**Background**

Builders of rotary assembly machines bolt a dial table to a cam indexer. When a tool jams the table, the indexer's cam takes the blow. They need an overload clutch (torque limiter) that sits between indexer and table, carries the table, and lets go before the cam is damaged. Fixed wiring and air lines rise through the centre. We expect to sell 200 a year. It is a premium component: cost matters, but less than accuracy.

**Goals**

- Release torque adjustable from 400 to 900 N m, in both directions, with hand tools from above.
- No yielding below 80% of the release torque, and less than 45 arc seconds of lost motion.
- After a release it re-engages by itself, at only one position per turn, so the stations keep their timing.
- On release, a face moves at least 4 mm. A fixed proximity switch, on a bracket that comes up through the centre, must be able to read it at any angle.
- It carries 12,000 N of table weight, 11,800 N sideways and 350 N m of tilt.
- The bearing that carries the table can be greased with the table in place.

**Constraints**

- Indexer side: a 172 H7 recess at least 10 mm deep, and six M10 screws on a 210 mm circle.
- Table side: a 335 h7 pilot 6 mm high, and eight M12 threads on a 365 mm circle. The table's seat lies 37 mm above the indexer's face.
- Anything above the table's seat must stay inside the table's 335 mm opening.
- Outside diameter at most 440 mm, height above the indexer's face at most 100 mm, clear passage at least 115 mm.
- Mass at most 50 kg.
- Indoors and dry, under the machine's guards, with light dust.

**Design reasoning**

**What has to hold, and what has to let go**

Two jobs share one small space. The table needs a stiff bearing that never lets go, and the torque needs a path that does. I keep them apart: a bearing row carries weight, side load and tilt, and a separate set of detents carries only torque.

A friction clutch is the simplest torque path. On a 292 mm circle, 900 N m is 900/0.146 = 6.2 kN. At a friction of 0.3 that needs about 20 kN of clamping, and the table comes to rest wherever it likes. That loses the timing. Shear pins keep the timing but don't re-engage. So I choose balls sitting in pockets.

Nine separately sprung plungers would each need setting, and would give the switch no common face. One ring pressing on all nine balls, under one nut, solves both.

**Where the balls go**

More radius means less force per ball. Outside the table's bolts, though, the table sits on top, and a 22 mm ball with 5 mm walls beyond the M12 threads already makes the diameter 441 mm. Inside the pilot, a 292 mm circle leaves room for the plate that presses on the balls.

Equal 40 degree steps would engage nine times a turn. I place the balls at 0, 45, 100, 120, 170, 210, 255, 280 and 345 degrees. At any wrong angle no more than three meet a pocket (135 degrees is such a case), so six or more stand on the hub's track and hold the plate up. Only at home do all nine drop.

The balls sit in holes through the flange, which takes the torque to the table. The holes are 22.02 mm, so the lost motion is 0.02/146 rad, or 28 arc seconds. They have to be finished to match the pockets of their own hub.

**The pocket decides the torque**

The flank slopes at 52 degrees. With a friction of 0.08 on flank and hole wall, the springs must supply cot(52° + 4.6°) − 0.08 = 0.58 of the force along the circle. At 45 degrees it would be 0.77, and the springs a third stronger. At 60 degrees the springs shrink, but between frictions of 0.05 and 0.12 the release torque would vary by 50% instead of 35%.

A straight flank above the seat would spoil the rigidity. At the lowest setting the springs are squeezed only 2.5 mm, so 1 mm of climb would raise their force by 40% before release. I end the cone where the seated ball touches it and continue with an elliptical rim, 4 mm wide by 2 mm high, which flattens as the springs tighten. A ball rises 5.5 mm from its seat to the track.

**Springs and nut**

Ten die springs, 30 mm in diameter and 45 mm long, stand on a 218 mm circle: five of 60 N/mm and five of 30 N/mm, 450 N/mm together. The nut moves 7 mm:

- Lowest setting: 2.5 × 450 = 1,125 N, or 1,125/0.58 × 0.146 = 283 N m. With the weight of the ring and plate the balls start to climb near 300 N m, and I estimate release at 320 N m.
- Highest setting: 9.5 × 450 = 4,275 N, or about 1,070 N m.

Ten strong springs would start at 378 N m before the ring's weight and the rim are added, which takes them past 400. Ten weak ones would stop near 720.

At full setting and full lift a spring is squeezed 15 mm, to 30 mm long. The stronger one has 7.5 coils of 3.2 mm, or 24 mm solid.

The nut's sleeve screws into the hub with M145 x 2, and its bore is 130 mm. A collar stops it on the hub's end, where 6 mm are still free above the pressure ring for its 5.5 mm lift. Four M10 set screws bear on the hub's end and lock the thread.

**Letting the springs stay with the hub**

After a release the flange's balls run on the hub, while springs and nut stay with the hub. So the force crosses a second ball row: 24 balls of 8 mm between a torque plate, which rests on the detent balls, and the pressure ring. Their contact is steep, 60 degrees from the radius, and also centres the plate. At full lift the row carries 15 × 450 = 6.75 kN, or 325 N per ball.

The pressure ring slides on a 5 mm land of the hub's neck with 0.4 mm of play. Its top face is unbroken from the nut's edge, at radius 128 mm, almost to 165 mm. That is what the switch reads.

**A table bearing inside 37 mm**

A bought slewing ring brings two rings and their fits, and I have only 8 mm of steel between the race and the detent holes. So I grind the race into the pieces themselves: 36 balls of 10 mm on a 244 mm circle, with four-point contact. The inner race is split between the hub and a screwed-down thrust washer, whose ground seat sets the play.

Under 11,800 N sideways the worst ball takes about 5 × 11,800/36 = 1.6 kN. Weight adds about 0.5 kN and tilt about 0.2 kN. A hardened race of this form allows some 7.5 kN statically.

**Making 200 a year**

Forging dies or castings don't pay at this number, and the races need clean hard steel. All the large pieces are turned from rings:

- Hub, flange and pressure ring are 20MnCr5, cased and ground, so threads and cores stay tough.
- Thrust washer and torque plate have no threads and are 100Cr6, hardened through.
- The nut has no race and is C45.
- The two cages are laser-cut brass, and the main one is rolled. The stop ring is bent from flat spring wire, and the legend plate is laser-cut aluminium.

Races are open to the grinding wheel. Balls, springs, screws and a flush grease nipple are bought.

**Putting it together**

The flange goes over the hub, then the nipple and the main cage. With flange and cage held slightly high, the balls roll off the washer's seat into the cage. The flange comes down, and the washer closes the race. The detent balls drop in at home. Torque plate, thrust row and pressure ring go on as one pack, held by a sprung stop ring. Springs, nut and set screws follow, and the legend plate is bonded on last.

**Check against the brief**

- **Torque, 400 to 900 N m:** to be tested. I estimate 320 to 1,070. Friction of 0.05 lowers the top to about 955, and 0.12 raises the bottom to just under 400 and the top to about 1,290. Each unit must therefore be set on a test stand. Die springs also vary by about a tenth in rate, which can use up the margin at either end, so they must be matched by measured rate. The pockets are round, so both directions are alike.
- **Hand setting from above:** met, with a pin spanner in the nut's 15 mm holes and a hexagon key. Against 4,275 N, with a thread friction of 0.15, the nut takes about 55 N m.
- **Rigid to 80%:** to be tested; I estimate that climbing starts above 90%.
- **Lost motion:** 28 arc seconds by the sizes, to be confirmed on each matched pair.
- **One position per turn:** met.
- **Switch:** met, 5.5 mm on a full ring.
- **Table loads:** met on static strength; life is to be tested.
- **Greasing in place:** met for the main row, through the rim. The detents need nut, springs and pressure ring off.
- **Indexer and table interfaces:** met. The recess is 12 mm deep and the table's seat is at 37 mm. Above the pilot the widest piece is 330 mm.
- **Size:** met, a 396 mm turning circle over the legend plate, 90 mm high with the nut at its highest, and 130 mm clear.
- **Mass:** met, about 41 kg as drawn, nearly all of it steel.
- **Dust:** only narrow gaps keep it out. There is no seal, so protection from the light dust under the guards isn't shown. A run in such dust must settle whether the plate's brim needs one.
- **Cost:** not costed; prices for 200 a year have to be asked before release.

Two more weak spots stay open. The indexer's screws lie under the pressure ring, so mounting means taking the top off and setting the torque again. For that, the nut's height has to be noted on the test stand and measured back in on the indexer. And contact pressure on the pocket rims is high, an estimated 3.7 GPa against a static limit of 4.2, so hardness and polish there must be checked, and the pressure worked out for a friction of 0.12 too. If that passes the limit, the rims need a larger radius.

design.py (build123d, millimetres) builds the pieces and their assembly, and ends with product, the parts list, where each made piece names the folder of its shop programs. Its other words: bodies: what moves as one, the first standing still; joins: how the copies of a body hold; joints: a tree, each at 0 in the pose drawn; after: joints that move first; holds_by: the pair that keeps a setting, or hand, or load; flexible: thin and springy; stops: copies that meet at the end of a range; followers: pushed along until they touch; springs: their two ends; order: each copy with the way it comes from, and how far; show: about six seconds of the product at work; stands: false if it is held, hung or bolted down; mounted: what a wall, door or bench holds; comes_out: pulls right out; part_of: the larger machine; carries: the load of its use; yearly: how many are made in a year; spec: the ratings, loads, sizes and flows of such a product; aside: pushed off its place meanwhile.

FILE: design.py
import math

from build123d import *


EDGE, BREAK, ROOT = 1, 0.5, 0.8  # chamfers, and the radius of inside corners
GAP = 0.5  # between rings that turn on each other
OSCULATION = 0.52  # race radius over ball diameter

# Hub: indexer face with a 172 H7 recess and six holes for ISO 4762 M10
HUB_D, HUB_H = 328, 64
RECESS_D, RECESS_H, RECESS_FIT = 172, 12, 0.02  # ground to the middle of H7
BORE_D, BORE_TOP = 155, 45
THREAD_D, THREAD_PITCH = 145, 2  # M145 x 2
NECK_D, WASHER_PLAY, RING_PLAY = 178, 0.04, 0.4
WAIST_D, LAND_H = 173, 5  # the pressure ring slides on a short land, over a waist that holds grease
LEAD_H, LEAD_W = 4, 1  # lead-in on the neck and in the pressure ring
LAND_Z = HUB_H - LEAD_H - LAND_H
TRACK_D, TRACK_Z = 322, 19
BOLT_CIRCLE, BOLTS, BOLT_HOLE = 210, 6, 11
BOLT_CBORE, BOLT_CBORE_H = 17.5, 11

# Flange: table face with a 335 h7 pilot (ISO 286) and eight M12 x 1.75 (ISO 261)
FLANGE_D, FLANGE_T, TABLE_Z = 395, 20, 37
PILOT_D, PILOT_H = 335, 6
PILOT_FIT = -0.03  # ground to the middle of h7
TABLE_CIRCLE, TABLE_HOLES, TABLE_THREAD, TABLE_ANGLE = 365, 8, 12, 22.5
FLANGE_Z, PILOT_TOP = TABLE_Z - FLANGE_T, TABLE_Z + PILOT_H
SKIRT_D = TRACK_D + 2  # the rim reaches down round the hub's track as a labyrinth
NEST_D = 322  # recess for the torque plate
GREASE_ANGLE = TABLE_ANGLE + 60
NIPPLE_D, NIPPLE_BALL = 10, 3
NIPPLE_L, NIPPLE_GRIP, GREASE_WAY = 12, 0.08, 4
LEGEND_L, LEGEND_H, LEGEND_T, LEGEND_ANGLE = 200, 16, 0.5, 244
LEGEND_ARC = math.degrees(2 * LEGEND_L / (FLANGE_D + LEGEND_T))

# Main bearing: four-point race, its inner half split between hub and thrust washer, whose seat is ground to take out the play
MAIN_CIRCLE, MAIN_BALL, MAIN_BALLS = 244, 10, 36
MAIN_Z = TABLE_Z - FLANGE_T / 2
WASHER_D, FLANGE_BORE, WASHER_TOP = MAIN_CIRCLE - 3, MAIN_CIRCLE + 3, 39.5
MAIN_CAGE_T, MAIN_CAGE_H, MAIN_CAGE_SEAM, CAGE_PLAY = 1.5, 14, 1, 0.4
SCREW_D, SCREW_L, SCREW_HEAD, SCREW_KEY, SCREW_ANGLE = 8, 16, 13, 6, 30  # ISO 4762 M8, set with thread locker
SCREW_HOLE, SCREW_CBORE, SCREW_CBORE_H = 9, 15, 8.5
SCREW_CORE, SCREW_TAP_H, SCREW_DRILL_H = 6.8, 15, 18

# Detents: uneven steps, so that all nine meet their pockets once a turn and six or more carry in between
DETENT_CIRCLE, DETENT_BALL = 292, 22
DETENT_ANGLES = (0, 45, 100, 120, 170, 210, 255, 280, 345)
DETENT_HOLE = DETENT_BALL + 0.02  # cut to match the gauged pockets of its own hub: 28 arc seconds of backlash at most
STROKE = 5.5
FLANK = 52  # slope of the cone in which a ball sits
RIM_W, RIM_H = 4, 2  # elliptical rim: tight by the seat, where the pocket still hugs the ball, and R8 at the crest
WELL_D, WELL_H = 14, 7  # grease well under each pocket
DETENT_Z = TRACK_Z - STROKE + DETENT_BALL / 2

# Torque plate and pressure ring: the cup and cone of an angular thrust bearing, both open to the grinding wheel
RING_D, RING_TOP, RING_EDGE, BRIM_T = 330, 64, 1.5, 6
PLATE_D, PLATE_Z = NEST_D - 2, DETENT_Z + DETENT_BALL / 2
NEST_Z, BRIM_Z = PLATE_Z - GAP, PILOT_TOP + GAP  # only the plate's brim stands out of the flange
PLATE_TOP = BRIM_Z + BRIM_T
RING_Z = PLATE_TOP + GAP
THRUST_BALL, THRUST_BALLS = 8, 24
THRUST_Z, LIP_TOP = PLATE_TOP - THRUST_BALL / 2, PLATE_TOP - THRUST_BALL - GAP
CHANNEL_W, CHANNEL_H, THRUST_CAGE_W, THRUST_CAGE_T = 17, 4, 15, 3
CHANNEL_ID, CHANNEL_OD = DETENT_CIRCLE - CHANNEL_W, DETENT_CIRCLE + CHANNEL_W
CHANNEL_Z, CHANNEL_TOP = THRUST_Z - CHANNEL_H / 2, THRUST_Z + CHANNEL_H / 2
SPIGOT_D, SPIGOT_BORE, BOSS_Z = 256, WASHER_D + 2, WASHER_TOP + GAP
PLATE_BORE, REBATE_D = SPIGOT_D + 2 * GAP, 266
STOP_D, STOP_W, STOP_T, STOP_ARC = 254, 4, 1, 356  # flat-wire stop ring
STOP_Z, STOP_GROOVE_W = 37, 1.1
REBATE_TOP = STOP_Z + STOP_T + GAP

# Nut and springs, 450 N/mm together. Greased, the balls stay seated to 300 N m with the nut's top at 90 and let go at 320;
# 7 lower the nut's collar meets the hub, at 1070 N m, with the stroke still free. The machine's switch reads the pressure ring's top face.
NUT_D, NUT_BORE, NUT_T, NUT_H = 256, 130, 13, 35
NUT_HIGH, NUT_TRAVEL, SETTING = 90, 7, 2  # so set, it holds to 520 N m and lets go there
NUT_TOP = NUT_HIGH - SETTING
NUT_Z, SLEEVE_Z = NUT_TOP - NUT_T, NUT_TOP - NUT_H
COLLAR_D, COLLAR_Z = 176, HUB_H + NUT_TRAVEL - SETTING
UNDERCUT_D, UNDERCUT_W, THREAD_LEAD = 142, 4, 1.5
SPRING_CIRCLE, SPRINGS, SPRING_ANGLE, SIGHT_HOLE = 218, 10, 80.5, 15
SPRING_OD, SPRING_ID, SPRING_COILS, BLUE_WIRE, YELLOW_WIRE = 30, 15, 7.5, 3.2, 2.4
SEAT_D, NUT_SEAT_H = 31, 10
SPRING_FREE, LEAST_PRELOAD, BLUE_RATE, YELLOW_RATE = 45, 2.5, 60, 30
SPRING_FITTED = SPRING_FREE - LEAST_PRELOAD - SETTING
SPRING_Z = NUT_Z + NUT_SEAT_H - SPRING_FITTED
LOCK_CIRCLE, LOCKS, LOCK_ANGLE = 158, 4, SPRING_ANGLE + 18
LOCK_D, LOCK_L, LOCK_PITCH, LOCK_KEY = 10, 25, 1.5, 5  # ISO 4026 M10

BOLT_PLACES = PolarLocations(BOLT_CIRCLE / 2, BOLTS).locations
SCREW_PLACES = PolarLocations(BOLT_CIRCLE / 2, BOLTS, SCREW_ANGLE).locations
TABLE_PLACES = PolarLocations(TABLE_CIRCLE / 2, TABLE_HOLES, TABLE_ANGLE).locations
MAIN_PLACES = PolarLocations(MAIN_CIRCLE / 2, MAIN_BALLS, 180 / MAIN_BALLS).locations
DETENT_PLACES = [Rot(Z=a) * Pos(DETENT_CIRCLE / 2, 0) for a in DETENT_ANGLES]
THRUST_PLACES = PolarLocations(DETENT_CIRCLE / 2, THRUST_BALLS).locations
SPRING_PLACES = PolarLocations(SPRING_CIRCLE / 2, SPRINGS, SPRING_ANGLE).locations
LOCK_PLACES = PolarLocations(LOCK_CIRCLE / 2, LOCKS, LOCK_ANGLE).locations
NIPPLE_PLACE = Rot(Z=GREASE_ANGLE) * Pos(FLANGE_D / 2, 0, MAIN_Z) * Rot(Y=90)
UP, DOWN = (Align.CENTER, Align.CENTER, Align.MIN), (Align.CENTER, Align.CENTER, Align.MAX)


def at(z, places):
    return [Pos(Z=z) * place for place in places]


def band(inner_d, outer_d, low, high, mode=Mode.ADD):
    """A plain ring in a half section: x is the radius, y the height."""
    with BuildSketch(mode=Mode.PRIVATE) as ring:
        with Locations((inner_d / 2, low)):
            Rectangle((outer_d - inner_d) / 2, high - low, align=Align.MIN)
    add(ring.sketch, mode=mode)


def corners(*spots):
    """The corners of a half section at (diameter, height)."""
    return [vertices().sort_by_distance((d / 2, z))[0] for d, z in spots]


def taper(d, z, way):
    """Cuts a lead-in at a corner: way is 1 at the foot of a bore, -1 at the top of a neck."""
    with BuildSketch(mode=Mode.PRIVATE) as wedge:
        Polygon((d / 2, z), (d / 2 + way * LEAD_W, z), (d / 2, z + way * LEAD_H), align=None)
    add(wedge.sketch, mode=Mode.SUBTRACT)


def hole_edges(d, z):
    """The round edges of diameter d at the height z."""
    return edges().filter_by(GeomType.CIRCLE).filter_by(lambda e: math.isclose(e.radius, d / 2) and math.isclose(e.arc_center.Z, z))


def race(circle, z, ball, contacts):
    """A ball groove of one arc for each direction in which the ball bears."""
    with BuildSketch(mode=Mode.PRIVATE) as groove:
        for k, angle in enumerate(contacts):
            with Locations(Pos(circle / 2, z) * Rot(Z=angle) * Pos((0.5 - OSCULATION) * ball, 0)):
                Circle(OSCULATION * ball, mode=Mode.INTERSECT if k else Mode.ADD)
    return groove.sketch


MAIN_RACE = race(MAIN_CIRCLE, MAIN_Z, MAIN_BALL, (45, 135, 225, 315))
THRUST_RACE = race(DETENT_CIRCLE, THRUST_Z, THRUST_BALL, (120, 300))  # 60 degree contact, which also centres the plate


def hub_section(thread_bore=THREAD_D):
    foot, land = NECK_D - WASHER_PLAY, NECK_D - RING_PLAY
    with BuildSketch() as section:
        band(BORE_D, HUB_D, 0, FLANGE_Z - GAP)
        band(BORE_D, TRACK_D, 0, TRACK_Z)
        band(BORE_D, WASHER_D, 0, MAIN_Z)
        band(BORE_D, foot, 0, WASHER_TOP)
        band(BORE_D, WAIST_D, 0, HUB_H)
        band(BORE_D, land, LAND_Z - EDGE, HUB_H)
        band(thread_bore, BORE_D, BORE_TOP, HUB_H)
        band(0, RECESS_D, 0, RECESS_H, Mode.SUBTRACT)
        add(MAIN_RACE, mode=Mode.SUBTRACT)
        taper(land, HUB_H, -1)
        chamfer(corners((HUB_D, 0), (RECESS_D, 0), (BORE_D, RECESS_H), (land, LAND_Z - EDGE), (foot, WASHER_TOP)), EDGE)
        chamfer(corners((HUB_D, FLANGE_Z - GAP), (TRACK_D, TRACK_Z)), BREAK)
        chamfer(corners((thread_bore, BORE_TOP), (thread_bore, HUB_H)), BREAK + (THREAD_D - thread_bore) / 2)
        fillet(corners((TRACK_D, FLANGE_Z - GAP), (WASHER_D, TRACK_Z), (foot, MAIN_Z), (RECESS_D, RECESS_H), (BORE_D, BORE_TOP),
                       (WAIST_D, WASHER_TOP), (WAIST_D, LAND_Z - EDGE)), ROOT)
    return section.sketch


def rim(slope):
    """Radius and height of a pocket's rim where it falls by slope. At FLANK it touches the seated ball."""
    def from_centre(angle):
        s, c = RIM_W * math.sin(math.radians(angle)), RIM_H * math.cos(math.radians(angle))
        return Vector(-RIM_W * s, RIM_H * c) / math.hypot(s, c)
    seat_r = DETENT_BALL / 2 * math.sin(math.radians(FLANK))
    return Vector(seat_r - from_centre(FLANK).X, TRACK_Z - RIM_H) + from_centre(slope)


CONE_SLOPE = math.tan(math.radians(FLANK))
CONE_FOOT = rim(FLANK) - Vector(1, CONE_SLOPE) * (rim(FLANK).X - WELL_D / 2)


def pocket_cutter():
    mouth, floor = rim(0), TRACK_Z - WELL_H
    with BuildPart(mode=Mode.PRIVATE) as pocket:
        with BuildSketch(Plane.XZ):
            with BuildLine():
                EllipticalCenterArc(mouth - (0, RIM_H), RIM_W, RIM_H, 90, arc_size=math.degrees(math.atan(CONE_SLOPE * RIM_W / RIM_H)))
                Polyline(rim(FLANK), CONE_FOOT, (WELL_D / 2, floor), (0, floor), (0, DETENT_Z), (mouth.X, DETENT_Z), mouth)
            make_face()
            fillet(corners((WELL_D, floor)), BREAK)
        revolve(axis=Axis.Z)
    return pocket.part


def make_hub():
    pocket = pocket_cutter()
    with BuildPart() as hub:
        revolve(Plane.XZ * hub_section(), Axis.Z)
        with Locations(DETENT_PLACES):
            add(pocket, mode=Mode.SUBTRACT)
        with Locations(at(MAIN_Z, BOLT_PLACES)):
            CounterBoreHole(BOLT_HOLE / 2, BOLT_CBORE / 2, BOLT_CBORE_H)
        with Locations(at(MAIN_Z, SCREW_PLACES)):
            CounterBoreHole(SCREW_CORE / 2, SCREW_D / 2, SCREW_TAP_H, SCREW_DRILL_H)
        fillet(hole_edges(BOLT_CBORE, MAIN_Z - BOLT_CBORE_H), BREAK)
    return hub.part


def flange_section():
    with BuildSketch() as section:
        band(SKIRT_D, FLANGE_D, FLANGE_Z, TABLE_Z)
        band(FLANGE_BORE, PILOT_D, TRACK_Z + GAP, PILOT_TOP)
        band(0, NEST_D, NEST_Z, PILOT_TOP, Mode.SUBTRACT)
        with Locations((PILOT_D / 2, TABLE_Z + ROOT)):
            Circle(ROOT, mode=Mode.SUBTRACT)  # grinding relief at the pilot's foot
        add(MAIN_RACE, mode=Mode.SUBTRACT)
        chamfer(corners((FLANGE_D, FLANGE_Z), (FLANGE_D, TABLE_Z)), EDGE)
        chamfer(corners((PILOT_D, PILOT_TOP), (NEST_D, PILOT_TOP), (FLANGE_BORE, NEST_Z)), BREAK)
        fillet(corners((SKIRT_D, TRACK_Z + GAP), (NEST_D, NEST_Z)), ROOT)
    return section.sketch


def make_flange():
    with BuildPart() as flange:
        revolve(Plane.XZ * flange_section(), Axis.Z)
        with Locations(at(TABLE_Z, TABLE_PLACES)):
            CounterSinkHole(TABLE_THREAD / 2, TABLE_THREAD / 2 + BREAK, counter_sink_angle=90)
        with Locations(at(NEST_Z, DETENT_PLACES)):
            CounterSinkHole(DETENT_HOLE / 2, DETENT_BALL / 2 + BREAK, counter_sink_angle=90)
        with Locations(NIPPLE_PLACE):
            CounterSinkHole(NIPPLE_D / 2, NIPPLE_D / 2 + BREAK, NIPPLE_L, 90)
            Hole(GREASE_WAY / 2, (FLANGE_D - MAIN_CIRCLE) / 2)
    return flange.part


def washer_section():
    with BuildSketch() as section:
        band(NECK_D, WASHER_D, MAIN_Z, WASHER_TOP)
        add(MAIN_RACE, mode=Mode.SUBTRACT)
        chamfer(corners((NECK_D, MAIN_Z), (NECK_D, WASHER_TOP), (WASHER_D, WASHER_TOP)), EDGE)
    return section.sketch


def make_thrust_washer():
    with BuildPart() as washer:
        revolve(Plane.XZ * washer_section(), Axis.Z)
        with Locations(at(WASHER_TOP, BOLT_PLACES)):
            Hole(BOLT_CBORE / 2)
        with Locations(at(WASHER_TOP, SCREW_PLACES)):
            CounterBoreHole(SCREW_HOLE / 2, SCREW_CBORE / 2, SCREW_CBORE_H)
        fillet(hole_edges(SCREW_CBORE, WASHER_TOP - SCREW_CBORE_H), BREAK)
    return washer.part


def plate_section():
    with BuildSketch() as section:
        band(PLATE_BORE, PLATE_D, PLATE_Z, LIP_TOP)
        band(DETENT_CIRCLE, PLATE_D, PLATE_Z, CHANNEL_Z)
        band(CHANNEL_OD, RING_D, BRIM_Z, PLATE_TOP)
        band(0, REBATE_D, PLATE_Z, REBATE_TOP, Mode.SUBTRACT)
        add(THRUST_RACE, mode=Mode.SUBTRACT)
        chamfer(corners((PLATE_D, PLATE_Z), (RING_D, BRIM_Z), (RING_D, PLATE_TOP), (CHANNEL_OD, PLATE_TOP)), BREAK)
        fillet(corners((PLATE_D, BRIM_Z), (CHANNEL_OD, CHANNEL_Z), (REBATE_D, REBATE_TOP)), ROOT)
    return section.sketch


def make_torque_plate():
    with BuildPart() as plate:
        revolve(Plane.XZ * plate_section(), Axis.Z)
    return plate.part


def ring_section():
    with BuildSketch() as section:
        band(NECK_D, RING_D, RING_Z, RING_TOP)
        band(NECK_D, DETENT_CIRCLE, CHANNEL_TOP, RING_Z)
        band(NECK_D, CHANNEL_ID, LIP_TOP + GAP, RING_Z)
        band(NECK_D, SPIGOT_D, BOSS_Z, RING_Z)
        band(SPIGOT_BORE, SPIGOT_D, PLATE_Z, BOSS_Z)
        band(STOP_D, RING_D, STOP_Z, STOP_Z + STOP_GROOVE_W, Mode.SUBTRACT)
        add(THRUST_RACE, mode=Mode.SUBTRACT)
        taper(NECK_D, BOSS_Z, 1)
        chamfer(corners((RING_D, RING_TOP)), RING_EDGE)
        chamfer(corners((RING_D, RING_Z), (SPIGOT_D, PLATE_Z), (SPIGOT_BORE, PLATE_Z), (NECK_D, RING_TOP)), BREAK)
        fillet(corners((CHANNEL_ID, CHANNEL_TOP), (SPIGOT_D, LIP_TOP + GAP), (SPIGOT_BORE, BOSS_Z)), ROOT)
    return section.sketch


def make_pressure_ring():
    with BuildPart() as ring:
        revolve(Plane.XZ * ring_section(), Axis.Z)
        with Locations(at(RING_TOP, SPRING_PLACES)):
            Hole(SEAT_D / 2, RING_TOP - SPRING_Z)
        fillet(hole_edges(SEAT_D, SPRING_Z), BREAK)
    return ring.part


def make_adjusting_nut():
    with BuildPart() as nut:
        with BuildSketch(Plane.XZ):
            band(NUT_BORE, NUT_D, NUT_Z, NUT_TOP)
            band(NUT_BORE, COLLAR_D, COLLAR_Z, NUT_Z)
            band(NUT_BORE, THREAD_D, SLEEVE_Z, COLLAR_Z)
            band(UNDERCUT_D, NUT_D, COLLAR_Z - UNDERCUT_W, COLLAR_Z, Mode.SUBTRACT)
            chamfer(corners((THREAD_D, SLEEVE_Z)), THREAD_LEAD)
            chamfer(corners((NUT_D, NUT_TOP), (NUT_BORE, SLEEVE_Z)), EDGE)
            chamfer(corners((NUT_D, NUT_Z), (COLLAR_D, COLLAR_Z), (NUT_BORE, NUT_TOP)), BREAK)
        revolve(axis=Axis.Z)
        with Locations(at(NUT_Z, SPRING_PLACES)):
            Cylinder(SEAT_D / 2, NUT_SEAT_H, align=UP, mode=Mode.SUBTRACT)
            Hole(SIGHT_HOLE / 2)
        chamfer(hole_edges(SEAT_D, NUT_Z), EDGE)
        with Locations(at(NUT_TOP, LOCK_PLACES)):
            Hole(LOCK_D / 2)
    return nut.part


def make_main_cage():
    with BuildPart() as cage:
        with BuildSketch(Plane.XZ.rotated((0, 0, MAIN_CAGE_SEAM / 2))):
            band(MAIN_CIRCLE - MAIN_CAGE_T, MAIN_CIRCLE + MAIN_CAGE_T, -MAIN_CAGE_H / 2, MAIN_CAGE_H / 2)
        revolve(axis=Axis.Z, revolution_arc=360 - MAIN_CAGE_SEAM)
        with Locations(MAIN_PLACES):
            Cylinder((MAIN_BALL + CAGE_PLAY) / 2, MAIN_BALL, rotation=(0, 90, 0), mode=Mode.SUBTRACT)
    return cage.part


def make_thrust_cage():
    with BuildPart() as cage:
        with BuildSketch():
            Circle((DETENT_CIRCLE + THRUST_CAGE_W) / 2)
            Circle((DETENT_CIRCLE - THRUST_CAGE_W) / 2, mode=Mode.SUBTRACT)
            with Locations(THRUST_PLACES):
                Circle((THRUST_BALL + CAGE_PLAY) / 2, mode=Mode.SUBTRACT)
        extrude(amount=THRUST_CAGE_T)
    return cage.part


def make_stop_ring():
    with BuildPart() as ring:
        with BuildSketch(Plane.XZ):
            band(STOP_D, STOP_D + 2 * STOP_W, 0, STOP_T)
        revolve(axis=Axis.Z, revolution_arc=STOP_ARC)
    return ring.part


def make_legend_plate():
    with BuildPart() as plate:
        with BuildSketch(Plane.XZ):
            band(FLANGE_D, FLANGE_D + 2 * LEGEND_T, -LEGEND_H / 2, LEGEND_H / 2)
        revolve(axis=Axis.Z, revolution_arc=LEGEND_ARC)
    return plate.part


def make_die_spring(wire):
    pitch, mean_r, width = SPRING_FITTED / SPRING_COILS, (SPRING_OD + SPRING_ID) / 4, (SPRING_OD - SPRING_ID) / 2
    with BuildPart() as spring:
        with BuildLine() as path:
            Helix(pitch, SPRING_FITTED, mean_r)
        with BuildSketch(Plane.XZ):
            with Locations((mean_r, 0)):
                RectangleRounded(width, wire, wire / 4)
        sweep(path=path.line, is_frenet=True)
        split(bisect_by=Plane.XY)  # the ends are sold closed and ground, and drawn ground only
        split(bisect_by=Plane.XY.offset(SPRING_FITTED), keep=Keep.BOTTOM)
    return spring.part


def make_ball(d):
    with BuildPart() as ball:
        Sphere(d / 2)
    return ball.part


def make_washer_screw():
    with BuildPart() as screw:
        Cylinder(SCREW_D / 2, SCREW_L, align=DOWN)
        Cylinder(SCREW_HEAD / 2, SCREW_D, align=UP)
        with BuildSketch(Plane.XY.offset(SCREW_D)):
            RegularPolygon(SCREW_KEY / 2, 6, major_radius=False)
        extrude(amount=-SCREW_D / 2, mode=Mode.SUBTRACT)
    return screw.part


def make_set_screw():
    with BuildPart() as screw:
        Cylinder(LOCK_D / 2, LOCK_L, align=DOWN)
        chamfer(edges().filter_by(GeomType.CIRCLE), BREAK)
        with BuildSketch():
            RegularPolygon(LOCK_KEY / 2, 6, major_radius=False)
        extrude(amount=-LOCK_KEY, mode=Mode.SUBTRACT)
    return screw.part


def make_grease_nipple():
    with BuildPart() as nipple:
        Cylinder((NIPPLE_D + NIPPLE_GRIP) / 2, NIPPLE_L, align=DOWN)  # a ribbed shank, drawn plain over its ribs
        Cone(NIPPLE_BALL / 2, NIPPLE_BALL / 2 + EDGE, EDGE, align=DOWN, mode=Mode.SUBTRACT)
        with Locations((0, 0, -NIPPLE_L)):
            Cylinder(GREASE_WAY / 2, NIPPLE_L / 2, align=UP, mode=Mode.SUBTRACT)
        Sphere(NIPPLE_BALL / 2, align=DOWN)
    return nipple.part


if __name__ == "__main__":
    main_ball, detent_ball, thrust_ball = make_ball(MAIN_BALL), make_ball(DETENT_BALL), make_ball(THRUST_BALL)
    yellow_spring, blue_spring = make_die_spring(YELLOW_WIRE), make_die_spring(BLUE_WIRE)
    washer_screw, set_screw = make_washer_screw(), make_set_screw()
    assembly = Compound(children=[
        Location() * make_hub(),  # Hub-1
        Location() * make_flange(),  # Flange-1
        Pos(Z=MAIN_Z) * make_main_cage(),  # Main cage-1
        *[place * main_ball for place in at(MAIN_Z, MAIN_PLACES)],  # Main ball
        Location() * make_thrust_washer(),  # Thrust washer-1
        *[place * washer_screw for place in at(WASHER_TOP - SCREW_CBORE_H, SCREW_PLACES)],  # Washer screw
        *[place * detent_ball for place in at(DETENT_Z, DETENT_PLACES)],  # Detent ball
        Location() * make_torque_plate(),  # Torque plate-1
        Pos(Z=THRUST_Z - THRUST_CAGE_T / 2) * make_thrust_cage(),  # Thrust cage-1
        *[place * thrust_ball for place in at(THRUST_Z, THRUST_PLACES)],  # Thrust ball
        Location() * make_pressure_ring(),  # Pressure ring-1
        Pos(Z=STOP_Z) * make_stop_ring(),  # Stop ring-1
        *[place * yellow_spring for place in at(SPRING_Z, SPRING_PLACES[::2])],  # Yellow spring
        *[place * blue_spring for place in at(SPRING_Z, SPRING_PLACES[1::2])],  # Blue spring
        Location() * make_adjusting_nut(),  # Adjusting nut-1
        *[place * set_screw for place in at(HUB_H + LOCK_L, LOCK_PLACES)],  # Set screw
        NIPPLE_PLACE * make_grease_nipple(),  # Grease nipple-1
        Pos(Z=MAIN_Z) * Rot(Z=LEGEND_ANGLE) * make_legend_plate(),  # Legend plate-1
    ])


def copies(name, count):
    return [f"{name}-{k + 1}" for k in range(count)]


def point(place, z=0):
    return [place.position.X, place.position.Y, z]


ABOVE, BELOW = [0, 0, 1], [0, 0, -1]
AXIS = {"at": [0, 0, MAIN_Z], "axis": ABOVE}
DETENTS = copies("Detent ball", len(DETENT_ANGLES))
NUT_OFF = NUT_H - NUT_T  # nut, springs and pressure ring come off for mounting and for greasing the detents
NUT_HOME = (HUB_H - COLLAR_Z) * 360 / THREAD_PITCH
UNLOCKED = {name: 4 * 360 for name in copies("lock", LOCKS)}

product = {
    "name": "Ball-detent torque limiter for a rotary indexer",
    "yearly": 200,
    "part_of": "cam indexer with dial table",
    "stands": False,
    "mounted": ["Hub-1"],
    "pieces": {
        "Hub": {"folder": "hub", "material": "case-hardening steel 20MnCr5", "finish": "#6b685c steel",
                "threads": [{"male": False, "d": THREAD_D, "pitch": THREAD_PITCH, "from": [0, 0, BORE_TOP], "to": [0, 0, HUB_H]}]},
        "Flange": {"folder": "flange", "material": "case-hardening steel 20MnCr5", "finish": "ground steel"},
        "Thrust washer": {"folder": "thrust_washer", "material": "bearing steel 100Cr6", "finish": "ground steel"},
        "Torque plate": {"folder": "torque_plate", "material": "bearing steel 100Cr6", "finish": "#77757a steel"},
        "Pressure ring": {"folder": "pressure_ring", "material": "case-hardening steel 20MnCr5", "finish": "#8c8886 phosphated steel"},
        "Adjusting nut": {"folder": "adjusting_nut", "material": "steel C45", "finish": "#85705a phosphated steel",
                          "threads": [{"male": True, "d": THREAD_D, "pitch": THREAD_PITCH, "from": [0, 0, SLEEVE_Z], "to": [0, 0, COLLAR_Z - UNDERCUT_W]}]},
        "Main cage": {"folder": "main_cage", "material": "brass C260", "finish": "brass"},
        "Thrust cage": {"folder": "thrust_cage", "material": "brass C260", "finish": "brass"},
        "Stop ring": {"folder": "stop_ring", "material": "spring steel", "finish": "steel, oiled", "flexible": True},
        "Legend plate": {"folder": "legend_plate", "material": "aluminium 1050-H14", "finish": "#e6e2d4 aluminium"},
        "Main ball": {"bought": f"BALL {MAIN_BALL}"},
        "Detent ball": {"bought": f"BALL {DETENT_BALL}"},
        "Thrust ball": {"bought": f"BALL {THRUST_BALL}"},
        "Washer screw": {"bought": f"ISO4762 M{SCREW_D}x{SCREW_L}", "finish": "blackened steel"},
        "Set screw": {"bought": f"ISO4026 M{LOCK_D}x{LOCK_L}", "finish": "blackened steel"},
        "Yellow spring": {"bought": f"die spring extra light duty, hole {SEAT_D}, rod {SPRING_ID}, {SPRING_FREE} long, {YELLOW_RATE} N/mm",
                          "material": "spring steel", "finish": "#e8900c paint"},
        "Blue spring": {"bought": f"die spring light duty, hole {SEAT_D}, rod {SPRING_ID}, {SPRING_FREE} long, {BLUE_RATE} N/mm",
                        "material": "spring steel", "finish": "#1468cc paint"},
        "Grease nipple": {"bought": f"flush drive-in grease nipple with ball, {NIPPLE_D} x {NIPPLE_L}", "material": "steel", "finish": "#cfc89a zinc steel"},
    },
    "bodies": {
        "hub": ["Hub-1"],
        "flange": ["Flange-1", "Grease nipple-1", "Legend plate-1"],
        "main row": ["Main cage-1", *copies("Main ball", MAIN_BALLS)],
        "plate": ["Torque plate-1"],
        "thrust row": ["Thrust cage-1", *copies("Thrust ball", THRUST_BALLS)],
        "ring": ["Pressure ring-1", "Stop ring-1"],
        "nut": ["Adjusting nut-1"],
        **{copy: [copy] for copy in DETENTS + copies("Set screw", LOCKS)},
    },
    "joins": [["Grease nipple-1", "Flange-1", "press"], ["Legend plate-1", "Flange-1", "glue"], ["Stop ring-1", "Pressure ring-1", "snap"]],
    "joints": [
        {"name": "slip", "type": "hinge", "on": "hub", "moves": "flange", **AXIS},
        *[{"name": f"rise-{k + 1}", "type": "slide", "on": "flange", "moves": DETENTS[k], "at": point(place, DETENT_Z), "axis": ABOVE,
           "range": [0, STROKE]} for k, place in enumerate(DETENT_PLACES)],
        {"name": "swivel", "type": "hinge", "on": "ring", "moves": "plate", **AXIS},  # the plate turns freely on the thrust balls
        {"name": "main orbit", "type": "hinge", "on": "flange", "moves": "main row", **AXIS},
        {"name": "orbit", "type": "hinge", "on": "plate", "moves": "thrust row", **AXIS},
        # all four set screws lock the nut
        {"name": "adjust", "type": "screw", "on": "hub", "moves": "nut", **AXIS, "pitch": THREAD_PITCH,
         "range": [NUT_HOME, NUT_OFF * 360 / THREAD_PITCH], "comes_out": True, "after": UNLOCKED,
         "holds_by": ["Set screw-1", "Hub-1"]},
        # the ring slides and turns on the hub's neck, and the springs take it round with the nut
        {"name": "lift", "type": "slide", "on": "nut", "moves": "ring", **AXIS, "range": [-NUT_OFF, NUT_Z - RING_TOP]},
        *[{"name": name, "type": "screw", "on": "nut", "moves": screw, "at": point(place, NUT_Z), "axis": ABOVE,
           "pitch": LOCK_PITCH, "range": [0, LOCK_L * 360 / LOCK_PITCH], "comes_out": True}
          for name, screw, place in zip(UNLOCKED, copies("Set screw", LOCKS), LOCK_PLACES)],
    ],
    "stops": [{"joint": "adjust", "at": NUT_HOME, "between": ["Adjusting nut-1", "Hub-1"]},
              *[{"joint": name, "at": 0, "between": [screw, "Hub-1"]} for name, screw in zip(UNLOCKED, copies("Set screw", LOCKS))]],
    "followers": [*[{"joint": f"rise-{k + 1}", "between": [ball, "Hub-1"], "toward": -1} for k, ball in enumerate(DETENTS)],
                  {"joint": "lift", "between": ["Torque plate-1", *DETENTS], "toward": -1}],
    "springs": [{"copy": f"{'Blue' if k % 2 else 'Yellow'} spring-{k // 2 + 1}", "from": ["ring", point(place, SPRING_Z)],
                 "to": ["nut", point(place, NUT_Z + NUT_SEAT_H)]} for k, place in enumerate(SPRING_PLACES)],
    "order": [
        {"put": ["Hub-1"]},
        {"put": ["Flange-1"], "from": ABOVE, "travel": 60},
        {"put": ["Grease nipple-1"], "from": point(NIPPLE_PLACE), "travel": 20},
        {"put": ["Main cage-1"], "from": ABOVE, "travel": 60},
        # flange and cage are held a little above the hub, so that each ball rolls off the washer's seat into its window and can't drop
        *[{"put": [ball], "path": [-MAIN_BALL * place.position.normalized(), [0, 0, HUB_H]], "aside": {"Hub-1": [0, 0, -MAIN_BALL / 2 - GAP]}}
          for ball, place in zip(copies("Main ball", MAIN_BALLS), MAIN_PLACES)],
        {"put": ["Thrust washer-1"], "from": ABOVE, "travel": 50},
        {"put": copies("Washer screw", BOLTS), "from": ABOVE, "travel": 60},
        {"put": DETENTS, "from": ABOVE, "travel": 60},
        {"group": "pressure pack", "steps": [
            {"put": ["Torque plate-1"]},
            {"put": ["Thrust cage-1"], "from": ABOVE, "travel": 20},
            {"put": copies("Thrust ball", THRUST_BALLS), "from": ABOVE, "travel": 20},
            {"put": ["Pressure ring-1"], "from": ABOVE, "travel": 20},
            {"put": ["Stop ring-1"], "from": BELOW, "travel": 20}]},
        {"put": ["@pressure pack"], "from": ABOVE, "travel": 30},
        {"put": copies("Yellow spring", SPRINGS // 2) + copies("Blue spring", SPRINGS // 2), "from": ABOVE, "travel": 30},
        {"put": ["Adjusting nut-1"], "from": ABOVE, "travel": 40},
        {"put": copies("Set screw", LOCKS), "from": ABOVE, "travel": 30},
        {"put": ["Legend plate-1"], "from": [0, -1, 0], "travel": 30},
    ],
    "show": [{"move": {"slip": 6}, "seconds": 1.2}, {"move": {"slip": 354}, "seconds": 3.6, "steady": True}, {"move": {"slip": 360}, "seconds": 1.2}],
    "carries": [{"on": ["Flange-1"], "newtons": 12000}],
    "spec": {
        "size": [FLANGE_D, FLANGE_D, HUB_H + LOCK_L], "grams": 43000,
        "mates": [["Hub-1", f"PCD {BOLT_CIRCLE}"], ["Flange-1", f"PCD {TABLE_CIRCLE}"], ["Flange-1", f"M{TABLE_THREAD}"],
                  ["Hub-1", f"recess {RECESS_D} H7"], ["Flange-1", f"pilot {PILOT_D} h7"]],
        "work": [{"drive": "slip", "by": "motor", "out": "lift", "travel": STROKE, "rated": 1000000}],
        "loads": [{"joint": "slip", "newton_metres": 1000},
                  {"on": "Flange-1", "newtons": 11800, "way": [1, 0, 0], "at": [-PILOT_D / 2, 0, TABLE_Z + PILOT_H / 2]}],
    },
}
